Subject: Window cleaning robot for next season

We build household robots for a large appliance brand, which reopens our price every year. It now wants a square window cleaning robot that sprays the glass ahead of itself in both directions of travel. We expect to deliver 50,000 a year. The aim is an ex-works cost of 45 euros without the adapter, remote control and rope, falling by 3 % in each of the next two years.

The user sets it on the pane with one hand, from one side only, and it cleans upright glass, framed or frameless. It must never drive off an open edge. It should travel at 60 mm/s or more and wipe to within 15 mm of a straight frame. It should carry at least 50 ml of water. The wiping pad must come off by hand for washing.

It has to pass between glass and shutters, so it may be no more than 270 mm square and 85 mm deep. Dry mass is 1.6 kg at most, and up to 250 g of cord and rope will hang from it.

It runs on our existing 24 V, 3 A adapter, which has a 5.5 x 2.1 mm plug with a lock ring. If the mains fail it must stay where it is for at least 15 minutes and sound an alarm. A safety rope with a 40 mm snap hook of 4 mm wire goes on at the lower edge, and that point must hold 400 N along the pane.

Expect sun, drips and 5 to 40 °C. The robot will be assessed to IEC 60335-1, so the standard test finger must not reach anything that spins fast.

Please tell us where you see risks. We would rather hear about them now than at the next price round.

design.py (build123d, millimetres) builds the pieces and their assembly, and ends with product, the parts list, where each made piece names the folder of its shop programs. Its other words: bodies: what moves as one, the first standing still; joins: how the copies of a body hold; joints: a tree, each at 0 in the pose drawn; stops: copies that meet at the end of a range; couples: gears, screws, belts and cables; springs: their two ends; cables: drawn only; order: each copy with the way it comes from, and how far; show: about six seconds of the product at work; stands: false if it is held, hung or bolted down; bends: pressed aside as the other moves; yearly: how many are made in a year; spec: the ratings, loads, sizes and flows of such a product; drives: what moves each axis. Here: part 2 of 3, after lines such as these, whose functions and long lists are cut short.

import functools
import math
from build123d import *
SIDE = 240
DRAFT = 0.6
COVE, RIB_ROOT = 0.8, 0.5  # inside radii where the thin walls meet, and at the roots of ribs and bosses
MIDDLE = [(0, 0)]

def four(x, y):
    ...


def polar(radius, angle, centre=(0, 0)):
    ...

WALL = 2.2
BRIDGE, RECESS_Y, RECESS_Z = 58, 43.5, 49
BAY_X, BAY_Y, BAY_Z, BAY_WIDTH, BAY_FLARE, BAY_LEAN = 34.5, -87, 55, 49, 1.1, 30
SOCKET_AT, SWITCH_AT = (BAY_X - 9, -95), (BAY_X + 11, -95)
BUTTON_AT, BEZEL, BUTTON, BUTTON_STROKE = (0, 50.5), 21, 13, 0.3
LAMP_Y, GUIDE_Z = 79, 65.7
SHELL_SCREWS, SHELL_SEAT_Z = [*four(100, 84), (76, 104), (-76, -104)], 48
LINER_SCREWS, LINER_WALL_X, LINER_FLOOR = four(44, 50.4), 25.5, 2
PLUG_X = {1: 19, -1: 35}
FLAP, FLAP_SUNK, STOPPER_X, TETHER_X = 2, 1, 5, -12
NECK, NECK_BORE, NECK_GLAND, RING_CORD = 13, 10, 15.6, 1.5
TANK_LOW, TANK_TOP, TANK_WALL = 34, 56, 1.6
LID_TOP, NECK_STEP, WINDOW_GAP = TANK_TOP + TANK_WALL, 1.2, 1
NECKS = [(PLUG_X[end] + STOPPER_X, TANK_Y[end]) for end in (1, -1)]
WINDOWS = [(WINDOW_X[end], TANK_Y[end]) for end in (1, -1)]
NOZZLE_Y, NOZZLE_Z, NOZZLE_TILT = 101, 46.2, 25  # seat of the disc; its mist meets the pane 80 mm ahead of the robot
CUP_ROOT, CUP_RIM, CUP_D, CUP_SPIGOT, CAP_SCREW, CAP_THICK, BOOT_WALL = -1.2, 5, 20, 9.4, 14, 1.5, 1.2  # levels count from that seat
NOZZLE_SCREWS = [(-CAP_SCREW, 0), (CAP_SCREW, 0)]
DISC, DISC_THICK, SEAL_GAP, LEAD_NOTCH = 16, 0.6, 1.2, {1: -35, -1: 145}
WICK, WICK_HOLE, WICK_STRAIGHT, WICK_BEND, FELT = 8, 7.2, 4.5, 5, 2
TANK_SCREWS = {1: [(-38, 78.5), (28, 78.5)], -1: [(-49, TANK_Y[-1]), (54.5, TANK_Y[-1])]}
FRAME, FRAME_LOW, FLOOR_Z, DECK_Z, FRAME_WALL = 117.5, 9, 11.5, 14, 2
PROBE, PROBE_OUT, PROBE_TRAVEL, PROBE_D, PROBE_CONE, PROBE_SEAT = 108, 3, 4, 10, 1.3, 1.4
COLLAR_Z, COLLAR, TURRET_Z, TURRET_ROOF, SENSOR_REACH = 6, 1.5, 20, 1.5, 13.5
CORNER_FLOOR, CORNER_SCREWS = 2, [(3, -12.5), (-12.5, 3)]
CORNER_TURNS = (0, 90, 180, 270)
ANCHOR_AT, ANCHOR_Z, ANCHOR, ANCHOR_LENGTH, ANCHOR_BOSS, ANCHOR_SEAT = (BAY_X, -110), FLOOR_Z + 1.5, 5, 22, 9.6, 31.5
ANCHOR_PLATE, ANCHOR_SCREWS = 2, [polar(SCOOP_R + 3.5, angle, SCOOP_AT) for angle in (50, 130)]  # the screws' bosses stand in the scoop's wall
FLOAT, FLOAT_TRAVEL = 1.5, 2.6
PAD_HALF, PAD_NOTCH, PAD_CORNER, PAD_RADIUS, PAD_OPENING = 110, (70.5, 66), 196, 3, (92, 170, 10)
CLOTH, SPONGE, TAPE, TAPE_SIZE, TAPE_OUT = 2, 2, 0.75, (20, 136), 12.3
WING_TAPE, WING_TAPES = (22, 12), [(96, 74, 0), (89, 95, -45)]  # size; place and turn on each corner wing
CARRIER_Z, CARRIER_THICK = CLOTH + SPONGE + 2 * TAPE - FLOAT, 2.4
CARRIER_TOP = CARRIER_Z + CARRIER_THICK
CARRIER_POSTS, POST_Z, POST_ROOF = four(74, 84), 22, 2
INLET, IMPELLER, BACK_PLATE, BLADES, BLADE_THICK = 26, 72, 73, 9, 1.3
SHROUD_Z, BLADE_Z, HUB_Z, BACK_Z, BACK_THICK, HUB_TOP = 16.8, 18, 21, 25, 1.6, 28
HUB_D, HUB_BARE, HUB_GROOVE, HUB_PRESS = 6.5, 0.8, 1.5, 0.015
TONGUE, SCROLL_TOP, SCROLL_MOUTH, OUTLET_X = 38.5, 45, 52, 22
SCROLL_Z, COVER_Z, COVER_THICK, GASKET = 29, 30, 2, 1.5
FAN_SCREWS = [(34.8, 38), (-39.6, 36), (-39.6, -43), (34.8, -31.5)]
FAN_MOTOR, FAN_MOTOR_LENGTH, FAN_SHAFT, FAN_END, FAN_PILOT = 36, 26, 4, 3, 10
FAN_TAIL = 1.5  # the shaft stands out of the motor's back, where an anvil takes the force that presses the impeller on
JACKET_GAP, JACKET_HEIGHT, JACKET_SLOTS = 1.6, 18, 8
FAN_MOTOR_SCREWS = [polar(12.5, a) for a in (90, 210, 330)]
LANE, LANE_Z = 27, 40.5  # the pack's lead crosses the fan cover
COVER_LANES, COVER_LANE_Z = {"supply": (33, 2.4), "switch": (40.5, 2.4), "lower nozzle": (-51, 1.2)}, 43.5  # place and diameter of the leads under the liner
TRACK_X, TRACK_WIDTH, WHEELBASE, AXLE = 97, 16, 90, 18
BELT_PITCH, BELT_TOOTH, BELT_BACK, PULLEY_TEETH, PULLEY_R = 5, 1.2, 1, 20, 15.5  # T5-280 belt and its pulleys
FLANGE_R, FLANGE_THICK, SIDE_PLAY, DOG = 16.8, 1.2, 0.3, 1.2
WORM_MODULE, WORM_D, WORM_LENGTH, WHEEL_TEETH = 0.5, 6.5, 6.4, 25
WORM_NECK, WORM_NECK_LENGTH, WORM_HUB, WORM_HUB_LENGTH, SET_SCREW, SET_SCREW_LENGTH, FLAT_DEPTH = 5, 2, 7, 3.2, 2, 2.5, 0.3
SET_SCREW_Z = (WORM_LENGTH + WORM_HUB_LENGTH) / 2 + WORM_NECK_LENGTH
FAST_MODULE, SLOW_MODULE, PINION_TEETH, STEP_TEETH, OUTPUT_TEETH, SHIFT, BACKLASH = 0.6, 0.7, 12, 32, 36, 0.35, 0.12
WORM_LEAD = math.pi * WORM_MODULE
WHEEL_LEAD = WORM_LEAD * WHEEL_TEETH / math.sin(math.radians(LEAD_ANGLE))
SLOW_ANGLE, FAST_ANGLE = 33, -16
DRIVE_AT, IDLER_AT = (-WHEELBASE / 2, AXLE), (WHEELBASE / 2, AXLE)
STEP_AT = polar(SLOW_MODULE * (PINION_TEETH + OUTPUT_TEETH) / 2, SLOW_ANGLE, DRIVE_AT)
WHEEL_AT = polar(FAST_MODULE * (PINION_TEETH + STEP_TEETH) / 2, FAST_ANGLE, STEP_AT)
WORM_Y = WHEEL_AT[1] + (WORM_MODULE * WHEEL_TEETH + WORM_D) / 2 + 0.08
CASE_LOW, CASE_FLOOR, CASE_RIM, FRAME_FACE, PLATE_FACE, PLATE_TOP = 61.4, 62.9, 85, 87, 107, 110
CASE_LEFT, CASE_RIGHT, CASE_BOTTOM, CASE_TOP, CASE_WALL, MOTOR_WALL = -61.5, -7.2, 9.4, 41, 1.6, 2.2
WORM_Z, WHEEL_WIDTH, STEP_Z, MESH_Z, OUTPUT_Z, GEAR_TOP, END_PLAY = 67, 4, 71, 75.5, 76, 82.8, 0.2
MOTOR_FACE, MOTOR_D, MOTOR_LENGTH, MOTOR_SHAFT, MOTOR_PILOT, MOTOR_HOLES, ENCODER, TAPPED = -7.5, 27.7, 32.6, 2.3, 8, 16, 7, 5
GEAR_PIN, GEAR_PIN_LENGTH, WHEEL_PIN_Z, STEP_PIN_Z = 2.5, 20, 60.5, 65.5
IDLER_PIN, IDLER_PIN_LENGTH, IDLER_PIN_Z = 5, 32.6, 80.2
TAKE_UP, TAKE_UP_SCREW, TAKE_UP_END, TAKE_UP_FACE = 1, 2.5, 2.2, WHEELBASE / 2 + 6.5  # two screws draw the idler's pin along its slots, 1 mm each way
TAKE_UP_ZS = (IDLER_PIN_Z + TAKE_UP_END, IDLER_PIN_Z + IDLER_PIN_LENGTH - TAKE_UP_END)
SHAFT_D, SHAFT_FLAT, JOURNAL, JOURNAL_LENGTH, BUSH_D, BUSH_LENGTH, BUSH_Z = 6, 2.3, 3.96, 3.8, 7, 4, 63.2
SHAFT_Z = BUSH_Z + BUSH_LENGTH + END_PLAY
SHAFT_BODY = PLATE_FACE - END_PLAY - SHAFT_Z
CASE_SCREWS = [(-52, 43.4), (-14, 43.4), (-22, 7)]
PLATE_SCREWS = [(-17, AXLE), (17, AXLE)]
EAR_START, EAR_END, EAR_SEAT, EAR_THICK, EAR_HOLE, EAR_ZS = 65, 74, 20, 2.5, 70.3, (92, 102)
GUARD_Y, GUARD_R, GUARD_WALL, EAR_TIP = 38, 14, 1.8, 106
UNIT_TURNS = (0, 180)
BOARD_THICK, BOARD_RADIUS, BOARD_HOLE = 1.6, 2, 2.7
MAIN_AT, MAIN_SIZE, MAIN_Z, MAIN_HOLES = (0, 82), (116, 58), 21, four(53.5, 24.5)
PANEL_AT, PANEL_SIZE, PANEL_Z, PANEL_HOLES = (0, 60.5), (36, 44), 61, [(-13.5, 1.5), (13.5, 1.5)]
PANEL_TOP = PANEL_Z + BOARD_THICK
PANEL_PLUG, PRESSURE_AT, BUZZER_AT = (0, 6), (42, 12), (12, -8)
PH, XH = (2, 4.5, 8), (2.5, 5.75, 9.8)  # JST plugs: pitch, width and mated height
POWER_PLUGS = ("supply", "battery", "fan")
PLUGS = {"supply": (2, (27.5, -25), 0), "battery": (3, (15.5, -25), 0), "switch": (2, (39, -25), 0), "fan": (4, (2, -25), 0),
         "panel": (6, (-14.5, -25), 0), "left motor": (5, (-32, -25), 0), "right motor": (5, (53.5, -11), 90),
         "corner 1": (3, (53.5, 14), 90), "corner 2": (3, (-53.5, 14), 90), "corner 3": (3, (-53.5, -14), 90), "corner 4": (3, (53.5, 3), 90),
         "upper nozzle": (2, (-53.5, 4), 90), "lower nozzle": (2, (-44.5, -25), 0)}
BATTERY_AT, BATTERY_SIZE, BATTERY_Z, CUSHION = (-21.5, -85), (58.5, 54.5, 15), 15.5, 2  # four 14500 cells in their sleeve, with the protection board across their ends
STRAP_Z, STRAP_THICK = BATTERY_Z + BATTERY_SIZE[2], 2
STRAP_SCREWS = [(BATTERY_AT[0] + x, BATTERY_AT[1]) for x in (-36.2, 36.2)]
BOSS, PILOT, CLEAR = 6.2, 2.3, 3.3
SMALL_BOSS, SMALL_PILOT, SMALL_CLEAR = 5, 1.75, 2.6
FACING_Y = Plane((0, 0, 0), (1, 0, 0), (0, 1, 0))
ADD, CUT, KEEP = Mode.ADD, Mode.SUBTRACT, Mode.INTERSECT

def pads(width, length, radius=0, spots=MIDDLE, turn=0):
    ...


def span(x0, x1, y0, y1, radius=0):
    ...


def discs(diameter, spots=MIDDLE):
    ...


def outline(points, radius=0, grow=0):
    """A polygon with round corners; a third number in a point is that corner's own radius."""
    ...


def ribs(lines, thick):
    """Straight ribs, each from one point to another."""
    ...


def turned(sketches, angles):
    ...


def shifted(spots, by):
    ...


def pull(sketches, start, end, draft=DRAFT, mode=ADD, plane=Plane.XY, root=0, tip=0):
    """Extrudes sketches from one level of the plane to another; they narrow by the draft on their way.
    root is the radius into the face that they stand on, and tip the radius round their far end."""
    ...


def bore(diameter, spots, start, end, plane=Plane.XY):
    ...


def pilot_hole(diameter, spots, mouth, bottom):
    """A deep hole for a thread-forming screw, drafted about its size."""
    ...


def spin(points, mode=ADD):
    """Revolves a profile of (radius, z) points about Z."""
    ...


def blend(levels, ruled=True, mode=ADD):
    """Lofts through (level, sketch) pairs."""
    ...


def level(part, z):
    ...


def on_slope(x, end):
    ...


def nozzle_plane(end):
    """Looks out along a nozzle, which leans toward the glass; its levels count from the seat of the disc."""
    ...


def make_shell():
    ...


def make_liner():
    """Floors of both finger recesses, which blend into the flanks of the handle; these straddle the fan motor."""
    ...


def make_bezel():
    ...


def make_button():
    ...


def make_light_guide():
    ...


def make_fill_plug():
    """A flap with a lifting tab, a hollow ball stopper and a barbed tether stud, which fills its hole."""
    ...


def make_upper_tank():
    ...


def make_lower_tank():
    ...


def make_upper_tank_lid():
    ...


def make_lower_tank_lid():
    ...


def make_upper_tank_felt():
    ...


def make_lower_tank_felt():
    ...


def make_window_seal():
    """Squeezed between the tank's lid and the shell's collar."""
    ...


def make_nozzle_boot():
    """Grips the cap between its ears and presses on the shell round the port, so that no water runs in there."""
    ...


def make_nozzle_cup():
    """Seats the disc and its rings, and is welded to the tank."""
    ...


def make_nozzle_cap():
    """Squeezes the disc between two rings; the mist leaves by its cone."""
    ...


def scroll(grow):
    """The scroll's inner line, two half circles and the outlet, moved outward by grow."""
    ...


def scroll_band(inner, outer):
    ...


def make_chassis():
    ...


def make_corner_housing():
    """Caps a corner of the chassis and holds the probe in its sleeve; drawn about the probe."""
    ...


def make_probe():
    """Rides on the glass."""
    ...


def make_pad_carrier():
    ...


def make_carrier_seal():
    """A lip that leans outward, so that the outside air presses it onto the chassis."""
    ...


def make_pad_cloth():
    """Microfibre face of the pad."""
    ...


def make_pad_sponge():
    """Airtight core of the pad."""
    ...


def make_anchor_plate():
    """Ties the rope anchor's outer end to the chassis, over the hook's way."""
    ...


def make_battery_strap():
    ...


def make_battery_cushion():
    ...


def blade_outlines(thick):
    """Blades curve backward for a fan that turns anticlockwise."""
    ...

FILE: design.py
def impeller_hub(hole):
    r, middle, top = HUB_D / 2, (HUB_Z + HUB_TOP) / 2, HUB_TOP
    groove = [(r, middle - HUB_GROOVE / 2), (r - 0.5, middle - HUB_GROOVE / 2), (r - 0.5, middle + HUB_GROOVE / 2), (r, middle + HUB_GROOVE / 2)]
    with BuildPart() as hub:
        spin([(hole / 2, HUB_Z), (r, HUB_Z), *groove, (r, top), *([(hole / 2 + 0.3, top), (hole / 2, top - 0.3)] if hole else [(0, top)])])
    return hub.part


def make_impeller_hub():
    """Knurled, with a groove that the plastic fills; it is pressed on up to the shaft's shoulder."""
    return impeller_hub(FAN_END)


def make_impeller():
    top, r = BACK_Z + BACK_THICK, HUB_D / 2 + 1.7
    with BuildPart() as impeller:
        spin([(0, HUB_Z + HUB_BARE), (r, HUB_Z + HUB_BARE), (r + 0.1, BACK_Z - 1), (r + 1.1, BACK_Z), (BACK_PLATE / 2, BACK_Z), (BACK_PLATE / 2, top),
              (r + 0.4, top), (r, HUB_TOP - HUB_BARE), (0, HUB_TOP - HUB_BARE)])
        pull(blade_outlines(BLADE_THICK + 0.1), BACK_Z, BLADE_Z - 0.3, 1, root=COVE)
        add(impeller_hub(0), mode=CUT)
    return impeller.part


def make_impeller_shroud():
    """Its neck runs round the inlet collar; grooves take the blades for welding.
    The ring on its rim is stock for balancing: it is trimmed to G6.3 with the wheel on its motor."""
    eye = INLET / 2 + 2
    with BuildPart() as shroud:
        spin([(eye, BLADE_Z), (eye + 0.05, DECK_Z + 0.8), (eye + 1.25, DECK_Z + 0.8), (eye + 1.4, SHROUD_Z - 0.7), (eye + 2, SHROUD_Z - 0.2),
              (IMPELLER / 2 - 1.6, SHROUD_Z - 0.2), (IMPELLER / 2 - 1.4, SHROUD_Z - 1.2), (IMPELLER / 2 - 0.05, SHROUD_Z - 1.2), (IMPELLER / 2, BLADE_Z)])
        pull(blade_outlines(BLADE_THICK + 0.1), BLADE_Z, BLADE_Z - 0.3, 0, CUT)
    return shroud.part


def make_fan_cover():
    """A jacket stands round the motor; the impeller's back draws cooling air down it, through the slots at its foot."""
    top, jacket, step = COVER_Z + COVER_THICK, FAN_MOTOR / 2 + JACKET_GAP, 360 / JACKET_SLOTS
    with BuildSketch() as slot:
        with BuildLine() as middle:
            CenterArc((0, 0), jacket - 0.75, 0.22 * step, 0.56 * step)
        SlotArc(middle.edge(), 1.4)
    with BuildPart() as cover:
        with BuildSketch() as plan:
            with BuildLine():
                add(scroll(3)[1:])
                ThreePointArc((0, SCROLL_TOP + 3), (44.8, 3), (OUTLET_X, -36))
                Line((OUTLET_X, -36), (OUTLET_X, -SCROLL_MOUTH - 3))
            make_face()
            with Locations(*FAN_SCREWS):
                Circle(5)
            fillet(plan.vertices().filter_by(lambda corner: any(math.dist((corner.X, corner.Y), at) < 5.1 for at in FAN_SCREWS)), 3)
        pull(plan.sketch, COVER_Z, top, 0)
        for at, play in zip(FAN_SCREWS[::2], (-0.15, 0.5)):  # one cup locates on its boss, the other clocks
            pull(discs(BOSS + play + 2.4, [at]), COVER_Z, COVER_Z - 1.5)
            bore(BOSS + play, [at], COVER_Z, COVER_Z - 1.5)
        pull(discs(2 * jacket + 3.6), top, top + JACKET_HEIGHT, root=COVER_THICK / 2)
        pull(ribs([(polar(jacket + 1, a), polar(38, a)) for a in (90, 135, 180, 225, 270)], 1.3), top, top + 2.5, root=RIB_ROOT)
        pull(discs(2 * jacket + 0.4), top + JACKET_HEIGHT, top, mode=CUT, tip=COVER_THICK / 2)
        pull(pads(2, 4, 0.8, [(LANE + side * 2.2, 12) for side in (-1, 1)]), top, LANE_Z + 2.5, root=RIB_ROOT)  # comb for the pack's lead
        pull(turned(slot.sketch, [step * k for k in range(JACKET_SLOTS)]), COVER_Z, top + COVER_THICK / 2, 0, CUT)
        bore(FAN_PILOT + 0.1, MIDDLE, COVER_Z, top)
        bore(CLEAR, FAN_MOTOR_SCREWS, COVER_Z, top)
        bore(CLEAR, FAN_SCREWS, COVER_Z, top)
    return cover.part


def make_fan_gasket():
    with BuildPart() as gasket:
        pull(scroll_band(-0.7, 2.5), 0, GASKET, 0)
    return gasket.part


# ---------------------------------------------------------------- track unit

def gear_outline(module, teeth, shift=0):
    """Involute teeth of 20 degrees, the first on +x."""
    pressure, pitch = math.radians(20), module * teeth / 2
    base, tip, root = pitch * math.cos(pressure), pitch + module * (1 + shift), pitch - module * (1.25 - shift)
    involute = lambda angle: math.tan(angle) - angle
    at_base = (math.pi / 2 + 2 * shift * math.tan(pressure) - BACKLASH / 2 / module) / teeth + involute(pressure)
    half = lambda r: math.degrees(at_base - involute(math.acos(min(base / r, 1))))
    start = max(base, root + 0.1)
    flank = (start, (start + tip) / 2, tip)
    edges = []
    for turn in (360 * k / teeth for k in range(teeth)):
        for side in (-1, 1):
            edges.append(Edge.make_three_point_arc(*[polar(r, turn + side * half(r)) for r in flank]))
            edges.append(Edge.make_line(polar(root, turn + side * half(root)), polar(start, turn + side * half(start))))
        edges.append(Edge.make_three_point_arc(*[polar(tip, turn + side * half(tip)) for side in (-1, 0, 1)]))
        edges.append(Edge.make_three_point_arc(*[polar(root, turn + a) for a in (half(root), 180 / teeth, 360 / teeth - half(root))]))
    return Face(Wire(edges))


def flatted_bore(d=SHAFT_D, flat=SHAFT_FLAT):
    with BuildSketch() as hole:
        Circle(d / 2 + 0.03)
        split(bisect_by=Plane.XZ.offset(-flat - 0.03))
    return hole.sketch


def dish(hub, rim, face, floor):
    """Cores a wheel out between hub and rim, from a face down to its web."""
    lean = abs(face - floor) * 0.03
    spin([(hub, face), (rim, face), (rim - lean, floor), (hub + lean, floor)], CUT)


def make_worm():
    tip, root, slope = WORM_D / 2 + WORM_MODULE, WORM_D / 2 - 1.25 * WORM_MODULE, math.tan(math.radians(20))
    half, hole, neck, hub = WORM_LENGTH / 2, MOTOR_SHAFT / 2, WORM_NECK / 2, WORM_HUB / 2
    shoulder, end = -half - WORM_NECK_LENGTH, -half - WORM_NECK_LENGTH - WORM_HUB_LENGTH
    gap = lambda r: WORM_LEAD / 4 + BACKLASH / 4 + (r - WORM_D / 2) * slope
    with BuildPart() as worm:
        spin([(hole, -half), (tip - 0.5, -half), (tip, 0.5 - half), (tip, half - 0.5), (tip - 0.5, half), (hole + 0.3, half), (hole, half - 0.3)])
        with BuildSketch(Plane.XZ) as groove:
            Polygon((root, -gap(root)), (tip + 0.2, -gap(tip + 0.2)), (tip + 0.2, gap(tip + 0.2)), (root, gap(root)), align=None)
        turn = sweep(groove.sketch, Edge.make_helix(WORM_LEAD, WORM_LEAD, root), is_frenet=True, mode=Mode.PRIVATE)
        for k in range(-3, 3):
            add(Pos(0, 0, k * WORM_LEAD) * turn, mode=CUT)
        spin([(hole, end), (hub, end), (hub, shoulder), (neck, shoulder), (neck, -half), (hole, -half)])
        bore(SET_SCREW, [(0, SET_SCREW_Z)], 0, -WORM_HUB, FACING_Y)
    return worm.part


def worm_wheel(cut):
    """Helical wheel and first pinion in one; uncut, it is the moulded blank."""
    half, twist = WHEEL_WIDTH / 2, 360 * WHEEL_WIDTH / WHEEL_LEAD
    with BuildPart() as wheel:
        if cut:
            teeth = Pos(0, 0, -half) * Rot(0, 0, -twist / 2) * gear_outline(WORM_MODULE, WHEEL_TEETH)
            add(Solid.extrude_linear_with_rotation(teeth, (0, 0, 0), (0, 0, WHEEL_WIDTH), twist))
        else:
            pull(discs(WORM_MODULE * (WHEEL_TEETH + 2) + 0.08), half, -half)
        pull(gear_outline(FAST_MODULE, PINION_TEETH, SHIFT), half, OUTPUT_Z - END_PLAY - WORM_Z, 0)
        dish(2.9, 4.3, -half, 0)
        bore(GEAR_PIN + 0.1, MIDDLE, -half, 10)
    return wheel.part


def make_worm_wheel():
    return worm_wheel(True)


def make_step_gear():
    wide = MESH_Z - STEP_Z
    with BuildPart() as gear:
        pull(gear_outline(FAST_MODULE, STEP_TEETH, -SHIFT), 0, wide, 0)
        dish(3.1, 7, 0, wide - 2.2)
        pull(gear_outline(SLOW_MODULE, PINION_TEETH, SHIFT), wide, GEAR_TOP - STEP_Z, 0)
        bore(GEAR_PIN + 0.12, MIDDLE, 0, GEAR_TOP - STEP_Z)
    return gear.part


def make_output_gear():
    wide = GEAR_TOP - OUTPUT_Z
    with BuildPart() as gear:
        pull(gear_outline(SLOW_MODULE, OUTPUT_TEETH, -SHIFT), 0, wide, 0)
        pull(discs(10), 0, SHAFT_Z - OUTPUT_Z, 1)
        dish(5, 9.6, 0, 2.2)
        dish(5, 9.6, wide, wide - 2.4)
        pull(flatted_bore(), 0, wide, 0, CUT)
        pull(flatted_bore(), 0, SHAFT_Z - OUTPUT_Z, -DRAFT, CUT)
    return gear.part


def make_drive_shaft():
    end, r = SHAFT_BODY + JOURNAL_LENGTH, JOURNAL / 2
    with BuildPart() as shaft:
        half = [(0, -JOURNAL_LENGTH), (r - 0.4, -JOURNAL_LENGTH), (r, 0.4 - JOURNAL_LENGTH), (r, 0), (SHAFT_D / 2 - 0.3, 0), (SHAFT_D / 2, 0.3)]
        spin(half + [(x, SHAFT_BODY - z) for x, z in half[::-1]])
        pull(span(-SHAFT_D, SHAFT_D, SHAFT_FLAT, SHAFT_D), 0, end, 0, CUT)
    return shaft.part


def pulley(hole, d):
    """One half of a T5 pulley, with its flange. Two like halves go into the track from its sides, and lock by the dogs on their hubs."""
    flange, hub = -TRACK_WIDTH / 2 - SIDE_PLAY, FRAME_FACE + SIDE_PLAY - TRACK_X
    back, web = flange - FLANGE_THICK, flange / 2
    groove = outline([(-0.95, PULLEY_R - 1.5), (0.95, PULLEY_R - 1.5), (1.7, PULLEY_R + 0.2), (-1.7, PULLEY_R + 0.2)])
    with BuildPart() as wheel:
        spin([(0, hub), (5.1, hub), (5.2, web - 1), (PULLEY_R - 3.3, web - 1), (PULLEY_R - 3.2, back), (FLANGE_R, back), (FLANGE_R, flange), (PULLEY_R, flange),
              (PULLEY_R, -SIDE_PLAY - 0.8), (PULLEY_R - 0.6, -SIDE_PLAY), (PULLEY_R - 3.2, -SIDE_PLAY), (PULLEY_R - 3.3, web + 1), (5.2, web + 1), (5.1, DOG - 0.1), (0, DOG - 0.1)])
        pull(turned(groove, [360 * k / PULLEY_TEETH for k in range(PULLEY_TEETH)]), flange, 0, 0, CUT)
        pull(span(0.05, -6, -6, 6), DOG, 0.1 - DOG, 0, CUT)
        pull(hole, hub, DOG, 0, CUT)
        pull(discs(d + 0.9), hub, hub + 0.5, 42, CUT)
    return wheel.part


def make_drive_pulley():
    return pulley(flatted_bore(), SHAFT_D)


def make_idler_pulley():
    return pulley(discs(IDLER_PIN + 0.15), IDLER_PIN)


def make_idler_pin():
    """Tapped across near each end for a take-up screw."""
    with BuildPart() as pin:
        add(dowel(IDLER_PIN, IDLER_PIN_LENGTH))
        bore(TAKE_UP_SCREW, [(0, z - IDLER_PIN_Z) for z in TAKE_UP_ZS], -IDLER_PIN, IDLER_PIN, Plane.YZ)
    return pin.part


def track_stations():
    """Place and turn of each tooth round the track, at the centre that it faces."""
    runs = [(x, turn) for turn in (0, 180) for x in range(BELT_PITCH - WHEELBASE // 2, WHEELBASE // 2, BELT_PITCH)]
    ends = [(side * WHEELBASE / 2, -side * 360 * k / PULLEY_TEETH) for side in (-1, 1) for k in range(PULLEY_TEETH // 2 + 1)]
    return [Pos(x, 0) * Rot(0, 0, turn) for x, turn in runs + ends]


def band(outer, inner):
    with BuildSketch() as loop:
        SlotCenterToCenter(WHEELBASE, 2 * outer)
        SlotCenterToCenter(WHEELBASE, 2 * inner, mode=CUT)
    return loop.sketch


def make_track_belt():
    """The corded timing belt that carries the track's pull."""
    half = TRACK_WIDTH / 2
    tooth = outline([(-0.85, PULLEY_R - BELT_TOOTH), (0.85, PULLEY_R - BELT_TOOTH), (1.45, PULLEY_R + 0.2), (-1.45, PULLEY_R + 0.2)])
    with BuildPart() as belt:
        pull(band(PULLEY_R + BELT_BACK, PULLEY_R), -half, half, 0)
        pull([place * tooth for place in track_stations()], -half, half, 0)
    return belt.part


def make_track():
    """The siped tread, vulcanised onto the back of the belt."""
    half = TRACK_WIDTH / 2
    sipe = outline([(-0.4, AXLE - 0.6), (0.4, AXLE - 0.6), (0.6, AXLE + 0.2), (-0.6, AXLE + 0.2)])
    with BuildPart() as track:
        pull(band(AXLE, PULLEY_R + BELT_BACK), -half, half, 0)
        pull([place * sipe for place in track_stations()], -half, half, 0, CUT)
    return track.part


def take_up(face, end, screw_z):
    """The slot for the idler's pin, from a face to the end of its block, and the notch for its screw."""
    x, y = IDLER_AT
    pull(pads(IDLER_PIN + 0.08 + 2 * TAKE_UP, IDLER_PIN + 0.08, IDLER_PIN / 2, [IDLER_AT]), face, end, 0, CUT)
    pull(span(x - 8, x + 8, y - 1.4, y + 1.4), end, screw_z + math.copysign(1.4, face - end), mode=CUT)


def take_up_block():
    return span(2 * IDLER_AT[0] - TAKE_UP_FACE, TAKE_UP_FACE, AXLE - 4.6, AXLE + 4.6, 1.5)


def case_mouth(inset=0):
    return span(CASE_LEFT + CASE_WALL + inset, CASE_RIGHT - MOTOR_WALL - inset, CASE_BOTTOM + CASE_WALL + inset, CASE_TOP - CASE_WALL - inset, 2 - inset)


MOTOR_PLANE = Plane((0, WORM_Y, WORM_Z), (0, 0, -1), (1, 0, 0))
MOTOR_SCREWS = [(-MOTOR_HOLES / 2, 0), (MOTOR_HOLES / 2, 0)]


@functools.cache
def motor_seat():
    """The flat seat of the motor, with its pilot and screw holes."""
    with BuildPart() as seat:
        pull(discs(MOTOR_D + 1), MOTOR_FACE, MOTOR_FACE + 3, 0, plane=MOTOR_PLANE)
        pull([discs(MOTOR_PILOT + 0.06), discs(2.8, MOTOR_SCREWS)], MOTOR_FACE, MOTOR_FACE - MOTOR_WALL - COVE, 0, plane=MOTOR_PLANE)
    return seat.part


def notch_levels(top, bottom, play):
    """The notch by which a driver reaches the motor's inner screw; top and bottom give its ends along x."""
    return [(z, span(CASE_LEFT + x0, CASE_LEFT + x1, WORM_Y - half + play, WORM_Y + half - play))
            for z, half, (x0, x1) in ((CASE_RIM, 3.4, top), (WORM_Z + 5.2 + 2 * play, 2.7, bottom))]


def driver_notch():
    with BuildPart() as notch:
        blend(notch_levels((-0.6, 4), (0.13, 3.3), 0))
    return notch.part


def make_gear_case():
    wheel_seat, step_seat = WORM_Z - WHEEL_WIDTH / 2 - END_PLAY, STEP_Z - END_PLAY
    with BuildPart() as case:
        pull(span(CASE_LEFT, CASE_RIGHT, CASE_BOTTOM, CASE_TOP, 3.2), CASE_RIM, CASE_LOW, tip=COVE + CASE_WALL)
        pull(discs(30.8, [DRIVE_AT]), CASE_RIM, OUTPUT_Z - 2.6, tip=COVE + CASE_WALL)
        pull(span(CASE_RIGHT - MOTOR_WALL, CASE_RIGHT, WORM_Y - 6, WORM_Y + 4.5), CASE_RIM, WORM_Z - 11.7)
        pull(pads(SMALL_BOSS + 0.2, 7, 2.4, [(x, y - math.copysign(0.9, y - AXLE)) for x, y in CASE_SCREWS]), CASE_RIM, CASE_RIM - 7, tip=COVE)
        fillet(case.edges(Select.NEW) - level(case.part, CASE_RIM), COVE)
        pull(case_mouth(), CASE_RIM, CASE_FLOOR, mode=CUT, tip=COVE)
        pull(discs(27.6, [DRIVE_AT]), CASE_RIM, OUTPUT_Z - 1, mode=CUT, tip=COVE)
        pull(discs(BUSH_D + 3.6, [DRIVE_AT]), CASE_FLOOR, BUSH_Z + BUSH_LENGTH, root=RIB_ROOT)
        pull(discs(5.4, [WHEEL_AT]), CASE_FLOOR, wheel_seat, root=RIB_ROOT)
        pull(discs(5.4, [WHEEL_AT]), CASE_LOW, WHEEL_PIN_Z - 1.5, root=RIB_ROOT)
        pull(discs(5.5, [STEP_AT]), CASE_FLOOR, step_seat, root=COVE)
        bore(BUSH_D - 0.06, [DRIVE_AT], BUSH_Z + BUSH_LENGTH, BUSH_Z)
        bore(JOURNAL + 1, [DRIVE_AT], BUSH_Z, CASE_FLOOR - 0.2)
        bore(GEAR_PIN + 0.04, [WHEEL_AT], wheel_seat, WHEEL_PIN_Z)
        bore(GEAR_PIN + 0.04, [STEP_AT], step_seat, STEP_PIN_Z)
        bore(GEAR_PIN, [STEP_AT], CASE_LOW, STEP_PIN_Z - 1.5)
        bore(SMALL_PILOT, CASE_SCREWS, CASE_RIM, CASE_RIM - 5.6)
        add([driver_notch(), motor_seat()], mode=CUT)
    return case.part


def make_track_frame():
    """Closes the gear case, carries the idler and the side plate, and rests on the chassis by two ears.
    A guard over the track keeps the leads off it, and its spray out of the housing."""
    ear_top, reach = EAR_SEAT + EAR_THICK, EAR_START + GUARD_WALL
    with BuildSketch() as guard:
        add(span(-reach, reach, -GUARD_Y, GUARD_Y + GUARD_WALL, GUARD_R + GUARD_WALL))
        add(span(-EAR_START, EAR_START, -GUARD_Y, GUARD_Y, GUARD_R), mode=CUT)
        add(span(-EAR_END, EAR_END, ear_top - 0.6, 2 * GUARD_Y), mode=KEEP)
    with BuildSketch() as posts:
        add([discs(7.6, PLATE_SCREWS), *ribs([PLATE_SCREWS], 1.7)])
        fillet(posts.vertices().filter_by(lambda corner: abs(corner.Y - AXLE) > 0.5), COVE)
    with BuildPart() as frame:
        pull(outline([(-62, 2.4, 7), (62, 2.4, 12), (62, EAR_SEAT), (EAR_END, EAR_SEAT, 0), (EAR_END, 27), (62, 41), (-3, 41), (-8, 47), (-62, 47),
                      (-EAR_END, 27), (-EAR_END, EAR_SEAT, 0), (-62, EAR_SEAT)], 2), CASE_RIM, FRAME_FACE, 0)
        pull(case_mouth(0.06), CASE_RIM, CASE_RIM - 1.4, 3)
        pull(case_mouth(1.4), CASE_RIM - 1.4, CASE_RIM, mode=CUT)
        blend(notch_levels((0.1, 1.5), (0.25, 1.35), 0.15))
        pull(ribs([((-4, y), (50, y)) for y in (4.5, AXLE + 8, 35)], 1.4), CASE_RIM, CASE_RIM - 3, root=RIB_ROOT)
        pull(discs(5.5, [WHEEL_AT]), CASE_RIM, OUTPUT_Z, root=COVE)
        pull([discs(5.5, [STEP_AT]), discs(10, [DRIVE_AT])], CASE_RIM, GEAR_TOP + END_PLAY)
        pull(take_up_block(), CASE_RIM, IDLER_PIN_Z)
        pull(posts.sketch, FRAME_FACE, PLATE_FACE, root=COVE)
        pull(pads(24, 6, 0, [(0, AXLE)]), PLATE_FACE, PLATE_FACE - 3, 3, CUT, tip=COVE)
        pull(discs(5, PLATE_SCREWS), PLATE_FACE, PLATE_FACE + 1.2, 3)
        for side in (-1, 1):
            blend([(z, span(side * (EAR_START + lean), side * (EAR_END - lean), EAR_SEAT, ear_top)) for z, lean in ((FRAME_FACE, 0), (EAR_TIP, 0.25))])
        pull(guard.sketch, FRAME_FACE, EAR_TIP - 0.5, root=GUARD_WALL / 2)
        bore(CLEAR, [(side * EAR_HOLE, -z) for side in (-1, 1) for z in EAR_ZS], EAR_SEAT, ear_top, FACING_Y)
        bore(SHAFT_D + 0.7, [DRIVE_AT], GEAR_TOP, FRAME_FACE)
        bore(GEAR_PIN + 0.04, [WHEEL_AT], OUTPUT_Z, WHEEL_PIN_Z + GEAR_PIN_LENGTH + 0.3)
        pull(discs(GEAR_PIN - 0.8, [WHEEL_AT]), WHEEL_PIN_Z + GEAR_PIN_LENGTH + 0.3, CASE_RIM, 1, CUT)
        bore(GEAR_PIN + 0.04, [STEP_AT], GEAR_TOP, FRAME_FACE - 1)
        take_up(FRAME_FACE, IDLER_PIN_Z, TAKE_UP_ZS[0])
        bore(SMALL_CLEAR, CASE_SCREWS, CASE_RIM, FRAME_FACE)
        pilot_hole(PILOT, PLATE_SCREWS, PLATE_FACE + 1.2, TRACK_X + 1.5)
        pull(discs(3.8, PLATE_SCREWS), CASE_RIM, TRACK_X, mode=CUT)
    return frame.part


def make_side_plate():
    face, end, left = PLATE_FACE + 2, IDLER_PIN_Z + IDLER_PIN_LENGTH, DRIVE_AT[0] - 10
    with BuildPart() as plate:
        pull(outline([(left, AXLE - 10, 9.5), (TAKE_UP_FACE - 0.1, AXLE - 10, 4), (TAKE_UP_FACE - 0.1, AXLE + 10, 4), (left, AXLE + 10, 9.5)]), PLATE_FACE, face + 2)
        pull(outline([(left + 1.5, AXLE - 8.5, 8), (TAKE_UP_FACE - 1.6, AXLE - 8.5, 2.5), (TAKE_UP_FACE - 1.6, AXLE + 8.5, 2.5), (left + 1.5, AXLE + 8.5, 8)]), face + 2, face, mode=CUT)
        pull(discs(BUSH_D + 3.6, [DRIVE_AT]), face, PLATE_FACE + BUSH_LENGTH + 1.4)
        pull(discs(7.6, PLATE_SCREWS), face, PLATE_TOP)
        pull(take_up_block(), PLATE_FACE, end)
        bore(BUSH_D - 0.06, [DRIVE_AT], PLATE_FACE, PLATE_FACE + BUSH_LENGTH)
        pull(discs(BUSH_D + 0.6, [DRIVE_AT]), PLATE_FACE, PLATE_FACE + 0.5, 36, CUT)
        take_up(PLATE_FACE, end, TAKE_UP_ZS[1])
        bore(5.25, PLATE_SCREWS, PLATE_FACE, PLATE_FACE + 1.4)
        bore(CLEAR, PLATE_SCREWS, PLATE_FACE, PLATE_TOP)
    return plate.part


# ---------------------------------------------------------------- boards and springs

def board(size, holes):
    with BuildPart() as laminate:
        pull(pads(*size, BOARD_RADIUS), 0, BOARD_THICK, 0)
        bore(BOARD_HOLE, holes, 0, BOARD_THICK)
    return laminate.part


def make_main_board():
    return board(MAIN_SIZE, MAIN_HOLES)


def make_button_board():
    return board(PANEL_SIZE, PANEL_HOLES)


# Wire, outside diameter, active coils, free length, fitted length
PROBE_SPRING = (0.35, 5.5, 10, 22, TURRET_Z - TURRET_ROOF - PROBE_SEAT)
CARRIER_SPRING = (0.5, 8.2, 8, 21, POST_Z - POST_ROOF - CARRIER_TOP)

def tube(outer, inner, length):
    with BuildPart() as sleeve:
        spin([(inner / 2, 0), (outer / 2, 0), (outer / 2, length), (inner / 2, length)])
    return sleeve.part


def coil(wire, outer, coils, free, fitted):
    return tube(outer, outer - 2 * wire, fitted)


def make_probe_spring():
    return coil(*PROBE_SPRING)


def make_carrier_spring():
    return coil(*CARRIER_SPRING)


# ---------------------------------------------------------------- bought parts

def pan_screw(d, length, head, high):
    """A thread-forming screw with a cross recess."""
    with BuildPart() as screw:
        spin([(0, -length), (0.1 * d, -length), (d / 2, 0.8 * d - length), (d / 2, 0), (head / 2, 0), (head / 2, 0.58 * high), (0.33 * head, high), (0, high)])
        pull([pads(1.1 * d, 0.25 * d), pads(0.25 * d, 1.1 * d)], high, 0.35 * high, 0, CUT)
    return screw.part


def cap_screw(length):
    """ISO 4762, M2.5."""
    with BuildPart() as screw:
        spin([(0, -length), (0.95, -length), (1.25, 0.3 - length), (1.25, 0), (2.25, 0), (2.25, 2.25), (2.05, 2.5), (0, 2.5)])
        socket(2, 2.5)
    return screw.part


def make_fan_motor_screw():
    """ISO 7380-2, M3 x 6."""
    with BuildPart() as screw:
        spin([(0, -6), (1.2, -6), (1.5, -5.7), (1.5, 0), (3.45, 0), (3.45, 0.6), (2.6, 0.7), (1.5, 1.65), (0, 1.65)])
        socket(2, 1.65)
    return screw.part


def make_wick():
    """From the back of the disc, bent down onto the felt; drawn about the nozzle."""
    down = Vector(0, -1, 0).rotate(Axis.X, -NOZZLE_TILT)
    with BuildPart() as wick:
        with BuildLine() as path:
            Line((0, 0, SEAL_GAP), (0, 0, -WICK_STRAIGHT))
            knee = Vector(0, -WICK_BEND, -WICK_STRAIGHT) + down.rotate(Axis.X, 90) * WICK_BEND
            TangentArc((0, 0, -WICK_STRAIGHT), knee, tangent=(0, 0, -1))
            Line(knee, knee + down * (nozzle_plane(1).from_local_coords(knee).Z - TANK_LOW - TANK_WALL - FELT + 0.3))
        with BuildSketch(Plane.XY.offset(SEAL_GAP)) as cord:
            Circle(WICK / 2)
        sweep(cord.sketch, path.wire())
    return wick.part


def dowel(d, length):
    with BuildPart() as pin:
        pull(discs(d), 0, length, 0)
        chamfer(pin.edges().filter_by(GeomType.CIRCLE), d / 10)
    return pin.part


def hex_nut(d, flats, high):
    with BuildPart() as nut:
        with BuildSketch():
            RegularPolygon(flats / 2, 6, major_radius=False)
            Circle(d / 2, mode=CUT)
        extrude(amount=high)
    return nut.part


def revolved(*profile):
    with BuildPart() as part:
        spin(profile)
    return part.part


def block(width, length, high, radius=0):
    with BuildPart() as part:
        pull(pads(width, length, radius), 0, high, 0)
    return part.part


def motor(d, length, pilot, shaft, screws, thread, tail, through=False):
    """A motor's can behind its face at z = 0, with a cap for its electronics on the tail; a through shaft comes out of that cap."""
    with BuildPart() as can:
        spin([(0, 1.8), (pilot / 2 - 0.3, 1.8), (pilot / 2, 1.5), (pilot / 2, 0), (d / 2 - 1, 0), (d / 2, -1), (d / 2, -length),
              (d / 2 - 1.5, -length), (d / 2 - 1.5, -length - tail), (0, -length - tail)])
        bore(shaft + 0.06, MIDDLE, 1.8, -length - tail if through else 1 - length)
        bore(thread, screws, 0, -TAPPED)
    return can.part


def motor_shaft(d, behind, shoulder, end, ahead, flat=0):
    """From its shoulder on, the shaft has the diameter of its end; a flat there faces -y."""
    with BuildPart() as shaft:
        spin([(0, -behind), (d / 2, -behind), (d / 2, shoulder), (end / 2, shoulder), (end / 2, ahead - 0.25), (end / 2 - 0.25, ahead), (0, ahead)])
        if flat:
            pull(span(-d, d, flat - end / 2, -d), shoulder, ahead, 0, CUT)
    return shaft.part


def socket(flats, top):
    """The hexagon socket in a screw's head."""
    with BuildSketch(Plane.XY.offset(top)) as hexagon:
        RegularPolygon(flats / 2, 6, major_radius=False)
    extrude(hexagon.sketch, -0.65 * flats, mode=CUT)


def make_set_screw():
    with BuildPart() as screw:
        spin([(0, -SET_SCREW_LENGTH), (0.5, -SET_SCREW_LENGTH), (SET_SCREW / 2, 0.5 - SET_SCREW_LENGTH), (SET_SCREW / 2, -0.2), (0.8, 0), (0, 0)])
        socket(0.9, 0)
    return screw.part


def o_ring(inside):
    with BuildPart() as ring:
        Torus((inside + RING_CORD) / 2, RING_CORD / 2)
    return ring.part


def make_battery():
    with BuildPart() as pack:
        pull(pads(BATTERY_SIZE[0], BATTERY_SIZE[2], 6, [(0, BATTERY_SIZE[2] / 2)]), -BATTERY_SIZE[1] / 2, BATTERY_SIZE[1] / 2, 0, plane=Plane.XZ)
    return pack.part


def make_edge_switch():
    """A fork round the probe's stem, and an ear for one screw."""
    with BuildPart() as switch:
        pull(span(-2.2, 8, -5, 5, 0.6), 0, 5, 0)
        pull(span(4, SENSOR_REACH + 3, -3, 3, 2), 0, 1.6, 0)
        pull(span(-3, 3, -2.2, 2.2), 0, 5, 0, CUT)
        bore(2.4, [(SENSOR_REACH, 0)], 0, 1.6)
    return switch.part


def make_tact_switch():
    with BuildPart() as switch:
        pull(pads(6, 6, 0.3), 0, 3.5, 0)
        bore(3.6, MIDDLE, 3.5, 2 - BUTTON_STROKE)
    return switch.part


def connector(poles, series=PH):
    """A keyed JST plug in its header."""
    pitch, width, high = series
    with BuildPart() as pair:
        pull(pads(pitch * (poles + 1) - 0.1, width), 0, 0.73 * high, 0)
        pull(pads(pitch * (poles + 1) - 0.2, width - 1.1), 0.73 * high, high, 0)
        pull(pads(pitch * poles - 3, 0.8, 0, [(0, width / 2 - 0.4)]), 0.73 * high, high, 0)
    return pair.part


def make_pressure_sensor():
    with BuildPart() as sensor:
        pull(pads(7, 7, 0.5), 0, 3.5, 0)
        pull(discs(3), 3.5, 9.5, 0)
        bore(1, MIDDLE, 9.5, 2)
    return sensor.part


# ---------------------------------------------------------------- places

UPRIGHT = Plane((0, 0, SIDE / 2), (1, 0, 0), (0, -1, 0)).location
FLIP = Rot(180, 0, 0)
UNITS = [UPRIGHT * Rot(0, 0, turn) * Plane.YZ.location for turn in UNIT_TURNS]
CORNERS = [UPRIGHT * Rot(0, 0, turn) * Pos(PROBE, PROBE) for turn in CORNER_TURNS]
NOZZLES = [UPRIGHT * nozzle_plane(end).location for end in (1, -1)]
TAPES = [Rot(0, 0, turn) * Pos(PAD_OPENING[k % 2] / 2 + TAPE_OUT, 0) for k, turn in enumerate(CORNER_TURNS)]
WINGS = [Pos(a, b) * Rot(0, 0, turn if a * b > 0 else -turn) for x, y, turn in WING_TAPES for a, b in four(x, y)]
HALVES = (Location(), Rot(0, 180, 0))


def places(frames, spots, z, turn=Location()):
    return [frame * Pos(x, y, z) * turn for frame in (frames if isinstance(frames, list) else [frames]) for x, y in spots]


def in_mesh(turn, teeth, other, line):
    """The turn at which a gear meshes with one that stands at turn; line points from that one to it."""
    return line + 180 + 180 / other - (turn - line) * teeth / other


STEP_TURN = in_mesh(0, OUTPUT_TEETH, PINION_TEETH, SLOW_ANGLE)
WHEEL_TURN = in_mesh(STEP_TURN, STEP_TEETH, PINION_TEETH, FAST_ANGLE)
WORM_TURN = 90 + (WHEEL_TURN - 90) * WHEEL_TEETH
MOTOR_AT = MOTOR_PLANE.location * Pos(0, 0, MOTOR_FACE) * FLIP
WORM_AT = MOTOR_PLANE.location * Pos(0, 0, WHEEL_AT[0]) * Rot(0, 0, WORM_TURN - 180)
WORM_REACH = MOTOR_FACE - WHEEL_AT[0] + WORM_LENGTH / 2
FAN_FACE = COVER_Z + COVER_THICK
FAN_AT, FAN_REACH = UPRIGHT * Pos(0, 0, FAN_FACE) * FLIP, FAN_FACE - HUB_Z + 0.5
MAIN_TOP = MAIN_Z + BOARD_THICK


def plug_place(name):
    _, at, turn = PLUGS[name]
    return UPRIGHT * Pos(*MAIN_AT, MAIN_TOP) * Pos(*at) * Rot(0, 0, turn)


def plug_places(poles):
    return [plug_place(name) for name in PLUGS if PLUGS[name][0] == poles and name not in POWER_PLUGS]


def motor_screw_places():
    """The heads bear on the drafted back of the motor's wall, one inside the case and one outside."""
    lean = math.tan(math.radians(DRAFT))
    return [unit * MOTOR_PLANE.location * Pos(x, 0, CASE_RIGHT - MOTOR_WALL + math.copysign(lean, x) * (CASE_RIM - WORM_Z + x)) * FLIP for unit in UNITS for x, _ in MOTOR_SCREWS]


if __name__ == "__main__":
    screw, small_screw, motor_screw = pan_screw(2.9, 9.5, 5.5, 2.4), pan_screw(2.2, 6.5, 4.2, 1.83), cap_screw(5)
    take_up_screw, fan_motor_screw, track_belt = cap_screw(10), make_fan_motor_screw(), make_track_belt()
    nozzle_cup, nozzle_boot, window_seal, wing_tape = make_nozzle_cup(), make_nozzle_boot(), make_window_seal(), block(*WING_TAPE, TAPE)
    fill_plug, nozzle_cap, corner_housing, probe, edge_switch = make_fill_plug(), make_nozzle_cap(), make_corner_housing(), make_probe(), make_edge_switch()
    gear_case, track_frame, side_plate, track = make_gear_case(), make_track_frame(), make_side_plate(), make_track()
    worm, set_screw, wheel, step_gear, output_gear = make_worm(), make_set_screw(), make_worm_wheel(), make_step_gear(), make_output_gear()
    drive_shaft, drive_pulley, idler_pulley = make_drive_shaft(), make_drive_pulley(), make_idler_pulley()
    track_motor = motor(MOTOR_D, MOTOR_LENGTH, MOTOR_PILOT, MOTOR_SHAFT, MOTOR_SCREWS, 2.5, ENCODER)
    track_rotor = motor_shaft(MOTOR_SHAFT, MOTOR_LENGTH - 1.1, 1.9, MOTOR_SHAFT - 0.02, WORM_REACH, FLAT_DEPTH)
    bush, gear_pin, idler_pin = tube(BUSH_D, 4, BUSH_LENGTH), dowel(GEAR_PIN, GEAR_PIN_LENGTH), make_idler_pin()
    probe_spring, carrier_spring, tape = make_probe_spring(), make_carrier_spring(), block(*TAPE_SIZE, TAPE)
    nozzle_seal, neck_seal = o_ring(12), o_ring(NECK)
    disc = revolved((0, 0), (DISC / 2, 0), (DISC / 2, DISC_THICK), (5.5, DISC_THICK), (5.5, 1.1), (2.5, 1.1), (2.5, 0.3), (0, 0.3))
    wick, flange_screw = make_wick(), pan_screw(2.2, 6.5, 8, 1.8)
    assembly = Compound(children=[
        UPRIGHT * make_chassis(),  # Chassis-1
        UPRIGHT * make_shell(),  # Shell-1
        UPRIGHT * make_liner(),  # Liner-1
        UPRIGHT * Pos(*BUTTON_AT) * make_bezel(),  # Bezel-1
        UPRIGHT * Pos(*BUTTON_AT) * make_button(),  # Button-1
        UPRIGHT * Pos(0, LAMP_Y) * make_light_guide(),  # Light guide-1
        UPRIGHT * Pos(*PANEL_AT, PANEL_Z) * make_button_board(),  # Button board-1
        UPRIGHT * Pos(*BUTTON_AT, PANEL_TOP) * make_tact_switch(),  # Start switch-1
        UPRIGHT * Pos(*BUTTON_AT, PANEL_TOP + 2) * dowel(3.5, 3),  # Start switch plunger-1
        *[UPRIGHT * on_slope(PLUG_X[end], end).offset(-FLAP_SUNK).location * fill_plug for end in (1, -1)],  # Fill plug
        UPRIGHT * make_upper_tank(),  # Upper tank-1
        UPRIGHT * make_lower_tank(),  # Lower tank-1
        UPRIGHT * make_upper_tank_lid(),  # Upper tank lid-1
        UPRIGHT * make_lower_tank_lid(),  # Lower tank lid-1
        UPRIGHT * Pos(0, 0, TANK_LOW + TANK_WALL) * make_upper_tank_felt(),  # Upper tank felt-1
        UPRIGHT * Pos(0, 0, TANK_LOW + TANK_WALL) * make_lower_tank_felt(),  # Lower tank felt-1
        *[place * neck_seal for place in places(UPRIGHT, NECKS, LID_TOP + NECK_STEP + RING_CORD / 2 + 0.2)],  # Neck seal
        *[place * window_seal for place in places(UPRIGHT, WINDOWS, LID_TOP)],  # Window seal
        *[nozzle * nozzle_cup for nozzle in NOZZLES],  # Nozzle cup
        *[nozzle * wick for nozzle in NOZZLES],  # Wick
        *[nozzle * Pos(0, 0, SEAL_GAP / 2 + k * (SEAL_GAP + DISC_THICK)) * nozzle_seal for nozzle in NOZZLES for k in (0, 1)],  # Nozzle seal
        *[nozzle * Pos(0, 0, SEAL_GAP) * disc for nozzle in NOZZLES],  # Atomiser disc
        *[nozzle * Pos(0, 0, CUP_RIM) * nozzle_cap for nozzle in NOZZLES],  # Nozzle cap
        *[nozzle * nozzle_boot for nozzle in NOZZLES],  # Nozzle boot
        UPRIGHT * Pos(*SOCKET_AT, BAY_Z) * revolved((0, -13), (3.25, -13), (3.25, -8), (4, -8), (4, 0), (5, 0), (5, 1.5), (4, 1.5), (4, 4.6), (3.6, 5),
                                                    (2.85, 5), (2.85, -4), (1, -4), (1, 3.5), (0, 4)),  # Power socket-1
        UPRIGHT * Pos(*SOCKET_AT, BAY_Z - WALL) * FLIP * hex_nut(8, 13, 4),  # Socket nut-1
        UPRIGHT * Pos(*SWITCH_AT, BAY_Z) * revolved((0, -13), (2.4, -13), (2.4, -7), (3, -7), (3, 0), (3.7, 0), (3.4, 1), (2.15, 1), (2.15, -4), (0, -4)),  # Power switch-1
        UPRIGHT * Pos(*SWITCH_AT, BAY_Z - 4) * dowel(4.2, 5.8),  # Power switch button-1
        UPRIGHT * Pos(*SWITCH_AT, BAY_Z - WALL) * FLIP * hex_nut(6, 10, 3.2),  # Switch nut-1
        UPRIGHT * Pos(*ANCHOR_AT, ANCHOR_Z) * dowel(ANCHOR, ANCHOR_LENGTH),  # Rope anchor-1
        UPRIGHT * make_anchor_plate(),  # Anchor plate-1
        *[place * screw for place in places(UPRIGHT, ANCHOR_SCREWS, ANCHOR_SEAT + ANCHOR_PLATE)],  # Anchor screw
        *[corner * corner_housing for corner in CORNERS],  # Corner housing
        *[corner * probe for corner in CORNERS],  # Probe
        *[corner * Pos(0, 0, PROBE_SEAT) * probe_spring for corner in CORNERS],  # Probe spring
        *[corner * Pos(0, 0, TURRET_Z) * Rot(0, 0, 225) * edge_switch for corner in CORNERS],  # Edge switch
        UPRIGHT * make_pad_carrier(),  # Pad carrier-1
        UPRIGHT * Pos(0, 0, CARRIER_TOP) * make_carrier_seal(),  # Carrier seal-1
        *[place * carrier_spring for place in places(UPRIGHT, CARRIER_POSTS, CARRIER_TOP)],  # Carrier spring
        *[place * flange_screw for place in places(UPRIGHT, CARRIER_POSTS, POST_Z)],  # Carrier screw
        *[UPRIGHT * Pos(0, 0, CARRIER_Z - TAPE) * place * tape for place in TAPES],  # Hook tape
        *[UPRIGHT * Pos(0, 0, CARRIER_Z - 2 * TAPE) * place * tape for place in TAPES],  # Loop tape
        *[UPRIGHT * Pos(0, 0, CARRIER_Z - TAPE) * place * wing_tape for place in WINGS],  # Wing hook tape
        *[UPRIGHT * Pos(0, 0, CARRIER_Z - 2 * TAPE) * place * wing_tape for place in WINGS],  # Wing loop tape
        UPRIGHT * Pos(0, 0, CLOTH - FLOAT) * make_pad_sponge(),  # Pad sponge-1
        UPRIGHT * Pos(0, 0, -FLOAT) * make_pad_cloth(),  # Pad cloth-1
        UPRIGHT * make_fan_cover(),  # Fan cover-1
        UPRIGHT * Pos(0, 0, SCROLL_Z) * make_fan_gasket(),  # Fan gasket-1
        FAN_AT * motor(FAN_MOTOR, FAN_MOTOR_LENGTH - 5, FAN_PILOT, FAN_SHAFT, [(x, -y) for x, y in FAN_MOTOR_SCREWS], 3, 5, through=True),  # Fan motor-1
        FAN_AT * motor_shaft(FAN_SHAFT, FAN_MOTOR_LENGTH + FAN_TAIL, FAN_FACE - HUB_TOP, FAN_END + HUB_PRESS, FAN_REACH),  # Fan motor rotor-1
        UPRIGHT * make_impeller(),  # Impeller-1
        UPRIGHT * make_impeller_shroud(),  # Impeller shroud-1
        UPRIGHT * make_impeller_hub(),  # Impeller hub-1
        *[unit * gear_case for unit in UNITS],  # Gear case
        *[unit * track_frame for unit in UNITS],  # Track frame
        *[unit * side_plate for unit in UNITS],  # Side plate
        *[unit * MOTOR_AT * track_motor for unit in UNITS],  # Track motor
        *[unit * WORM_AT * Pos(0, 0, MOTOR_FACE - WHEEL_AT[0]) * FLIP * track_rotor for unit in UNITS],  # Track motor rotor
        *[unit * WORM_AT * FLIP * worm for unit in UNITS],  # Worm
        *[unit * WORM_AT * Pos(0, MOTOR_SHAFT / 2 - 0.01 - FLAT_DEPTH + SET_SCREW_LENGTH, SET_SCREW_Z) * FACING_Y.location * set_screw for unit in UNITS],  # Worm screw, thread lock
        *[place * wheel for place in places(UNITS, [WHEEL_AT], WORM_Z, Rot(0, 0, WHEEL_TURN))],  # Worm wheel
        *[place * step_gear for place in places(UNITS, [STEP_AT], STEP_Z, Rot(0, 0, STEP_TURN))],  # Step gear
        *[place * output_gear for place in places(UNITS, [DRIVE_AT], OUTPUT_Z)],  # Output gear
        *[place * drive_shaft for place in places(UNITS, [DRIVE_AT], SHAFT_Z)],  # Drive shaft
        *[place * half * drive_pulley for place in places(UNITS, [DRIVE_AT], TRACK_X) for half in HALVES],  # Drive pulley
        *[place * half * idler_pulley for place in places(UNITS, [IDLER_AT], TRACK_X) for half in HALVES],  # Idler pulley
        *[place * track for place in places(UNITS, [(0, AXLE)], TRACK_X)],  # Track
        *[place * track_belt for place in places(UNITS, [(0, AXLE)], TRACK_X)],  # Track belt
        *[unit * Pos(*DRIVE_AT, z) * bush for unit in UNITS for z in (BUSH_Z, PLATE_FACE)],  # Bush
        *[unit * Pos(*at, z) * gear_pin for unit in UNITS for at, z in ((WHEEL_AT, WHEEL_PIN_Z), (STEP_AT, STEP_PIN_Z))],  # Gear pin
        *[place * idler_pin for place in places(UNITS, [IDLER_AT], IDLER_PIN_Z)],  # Idler pin
        *[unit * Pos(TAKE_UP_FACE, AXLE, z) * Rot(0, 90, 0) * take_up_screw for unit in UNITS for z in TAKE_UP_ZS],  # Take-up screw, locking patch
        UPRIGHT * Pos(*MAIN_AT, MAIN_Z) * make_main_board(),  # Main board-1
        UPRIGHT * Pos(*MAIN_AT, MAIN_TOP) * Pos(*PRESSURE_AT) * make_pressure_sensor(),  # Pressure sensor-1
        UPRIGHT * Pos(*MAIN_AT, MAIN_TOP) * Pos(*BUZZER_AT) * revolved((0, 0), (6, 0), (6, 9.5), (1, 9.5), (1, 7.5), (0, 7.5)),  # Buzzer-1
        plug_place("supply") * connector(2, XH),  # Supply plug-1
        plug_place("battery") * connector(3, XH),  # Battery plug-1
        plug_place("fan") * connector(4, XH),  # Fan plug-1
        *[place * connector(2) for place in plug_places(2)],  # Two-pole plug
        *[place * connector(3) for place in plug_places(3)],  # Three-pole plug
        *[place * connector(5) for place in plug_places(5)],  # Five-pole plug
        *[place * connector(6) for place in plug_places(6) + places(UPRIGHT, shifted([PANEL_PLUG], PANEL_AT), PANEL_Z, FLIP)],  # Six-pole plug
        UPRIGHT * Pos(*BATTERY_AT, BATTERY_Z) * make_battery(),  # Battery-1
        UPRIGHT * Pos(*BATTERY_AT, DECK_Z) * make_battery_cushion(),  # Battery cushion-1
        UPRIGHT * Pos(*BATTERY_AT, STRAP_Z) * make_battery_strap(),  # Battery strap-1
        *[place * motor_screw for place in motor_screw_places()],  # Motor screw, locking patch
        *[place * fan_motor_screw for place in places(UPRIGHT, FAN_MOTOR_SCREWS, COVER_Z, FLIP)],  # Fan motor screw, locking patch
        *[place * screw for place in places(UPRIGHT, SHELL_SCREWS, SHELL_SEAT_Z - 2, FLIP)],  # Shell screw
        *[place * screw for place in places(UPRIGHT, LINER_SCREWS, RECESS_Z - LINER_FLOOR, FLIP)],  # Liner screw
        *[place * screw for place in places(UPRIGHT, FAN_SCREWS, COVER_Z + COVER_THICK)],  # Fan screw
        *[place * screw for place in places(UPRIGHT, STRAP_SCREWS, STRAP_Z + STRAP_THICK)],  # Strap screw
        *[place * screw for place in places(UPRIGHT, [spot for z in EAR_ZS for spot in four(z, EAR_HOLE)], EAR_SEAT + EAR_THICK)],  # Track unit screw
        *[place * screw for place in places(UNITS, PLATE_SCREWS, PLATE_TOP)],  # Side plate screw
        *[place * small_screw for place in places(UNITS, CASE_SCREWS, FRAME_FACE)],  # Gear case screw
        *[place * small_screw for place in places(CORNERS, CORNER_SCREWS, FLOOR_Z - CORNER_FLOOR, FLIP)],  # Corner screw
        *[place * small_screw for place in places(CORNERS, [polar(SENSOR_REACH, 225)], TURRET_Z + 1.6)],  # Edge switch screw
        *[place * small_screw for place in places(UPRIGHT, shifted(MAIN_HOLES, MAIN_AT), MAIN_TOP) + places(UPRIGHT, shifted(PANEL_HOLES, PANEL_AT), PANEL_Z, FLIP)],  # Board screw
        *[place * small_screw for place in places(UPRIGHT, TANK_SCREWS[1] + TANK_SCREWS[-1], TANK_TOP - 2, FLIP)],  # Tank screw
        *[place * small_screw for place in places(NOZZLES, NOZZLE_SCREWS, CUP_RIM + CAP_THICK)],  # Nozzle screw
    ])


# ---------------------------------------------------------------- the product

def spot(frame, *point):
    return [round(v, 3) for v in (frame * Pos(*point)).position]


def way(frame, *direction):
    return [round(a - b, 4) for a, b in zip((frame * Pos(*direction)).position, frame.position)]


def copies(piece, last, first=1):
    return [f"{piece}-{k}" for k in range(first, last + 1)]


def lead(d, colours, *corners):
    """The cores of a lead, laid round its middle line through corners in the robot's frame, each rounded to three diameters."""
    corners, colours = [Vector(*corner) for corner in corners], colours.split()
    core = d / (1 + 1 / math.sin(math.pi / len(colours))) if colours[1:] else d
    runs = [(b - a).normalized() for a, b in zip(corners, corners[1:])]
    cores = []
    for k, colour in enumerate(colours):
        aside = Plane(z_dir=runs[0], origin=(0, 0, 0)).from_local_coords(polar((d - core) / 2, 360 * k / len(colours)))
        stations = [(corners[0] + aside, runs[0])]
        for corner, before, after in zip(corners[1:], runs, runs[1:]):
            bend = before.get_angle(after)
            reach, turned_aside = 3.1 * d * math.tan(math.radians(bend) / 2), aside.rotate(Axis((0, 0, 0), before.cross(after)), bend)
            stations += [(corner - before * reach + aside, before), (corner + after * reach + turned_aside, after)]
            aside = turned_aside
        stations.append((corners[-1] + aside, runs[-1]))
        cores.append({"d": round(core - 0.05, 1), "finish": f"{colour} rubber", "through": [["chassis", spot(UPRIGHT, *at), way(UPRIGHT, *run)] for at, run in stations]})
    return cores


def into(plug, z=LANE_Z):
    """The last two corners of a lead: over its plug on the main board, and down into it."""
    (x, y), = shifted([PLUGS[plug][1]], MAIN_AT)
    return (x, y, z), (x, y, MAIN_TOP + (XH if plug in POWER_PLUGS else PH)[2])


def from_corner(sx, sy, z):
    x, y = sx * (PROBE - 4), sy * (PROBE - 4)
    return (x, y, TURRET_Z + 5), (x, y, z), (sx * 89, sy * 94, z)


def from_nozzle(end):
    return [tuple(nozzle_plane(end).from_local_coords((*polar(r, LEAD_NOTCH[end]), SEAL_GAP + 0.8))) for r in (DISC / 2 - 0.4, 15)]


def under_liner(name, start, end):
    """A lead's run through the liner's combs."""
    return [(COVER_LANES[name][0], y, COVER_LANE_Z) for y in (start, end)]


def put(names, direction, travel, **more):
    return {"put": names if isinstance(names, list) else [names], "from": direction, "travel": travel, **more}


def first(*names):
    return {"put": list(names)}


OUT, IN = way(UPRIGHT, 0, 0, 1), way(UPRIGHT, 0, 0, -1)
SIDES = [("right", 1, UNITS[0]), ("left", 2, UNITS[1])]
PANEL_LEAD = shifted([PANEL_PLUG], PANEL_AT)[0]
MOTOR_TAIL, MOTOR_CORES = MOTOR_FACE + MOTOR_LENGTH + ENCODER, "red blue black yellow white"
PH_NAMES = {2: "Two-pole plug", 3: "Three-pole plug", 5: "Five-pole plug", 6: "Six-pole plug"}
PLUG_NAMES = {name: f"{name.title()} plug" if name in POWER_PLUGS else PH_NAMES[poles] for name, (poles, _, _) in PLUGS.items()}
HOOKS, LOOPS = (copies(f"{side} tape", len(TAPES)) + copies(f"Wing {side.lower()} tape", len(WINGS)) for side in ("Hook", "Loop"))
MAIN_PLUGS = [copy for piece in dict.fromkeys(PLUG_NAMES.values()) for copy in copies(piece, list(PLUG_NAMES.values()).count(piece))]
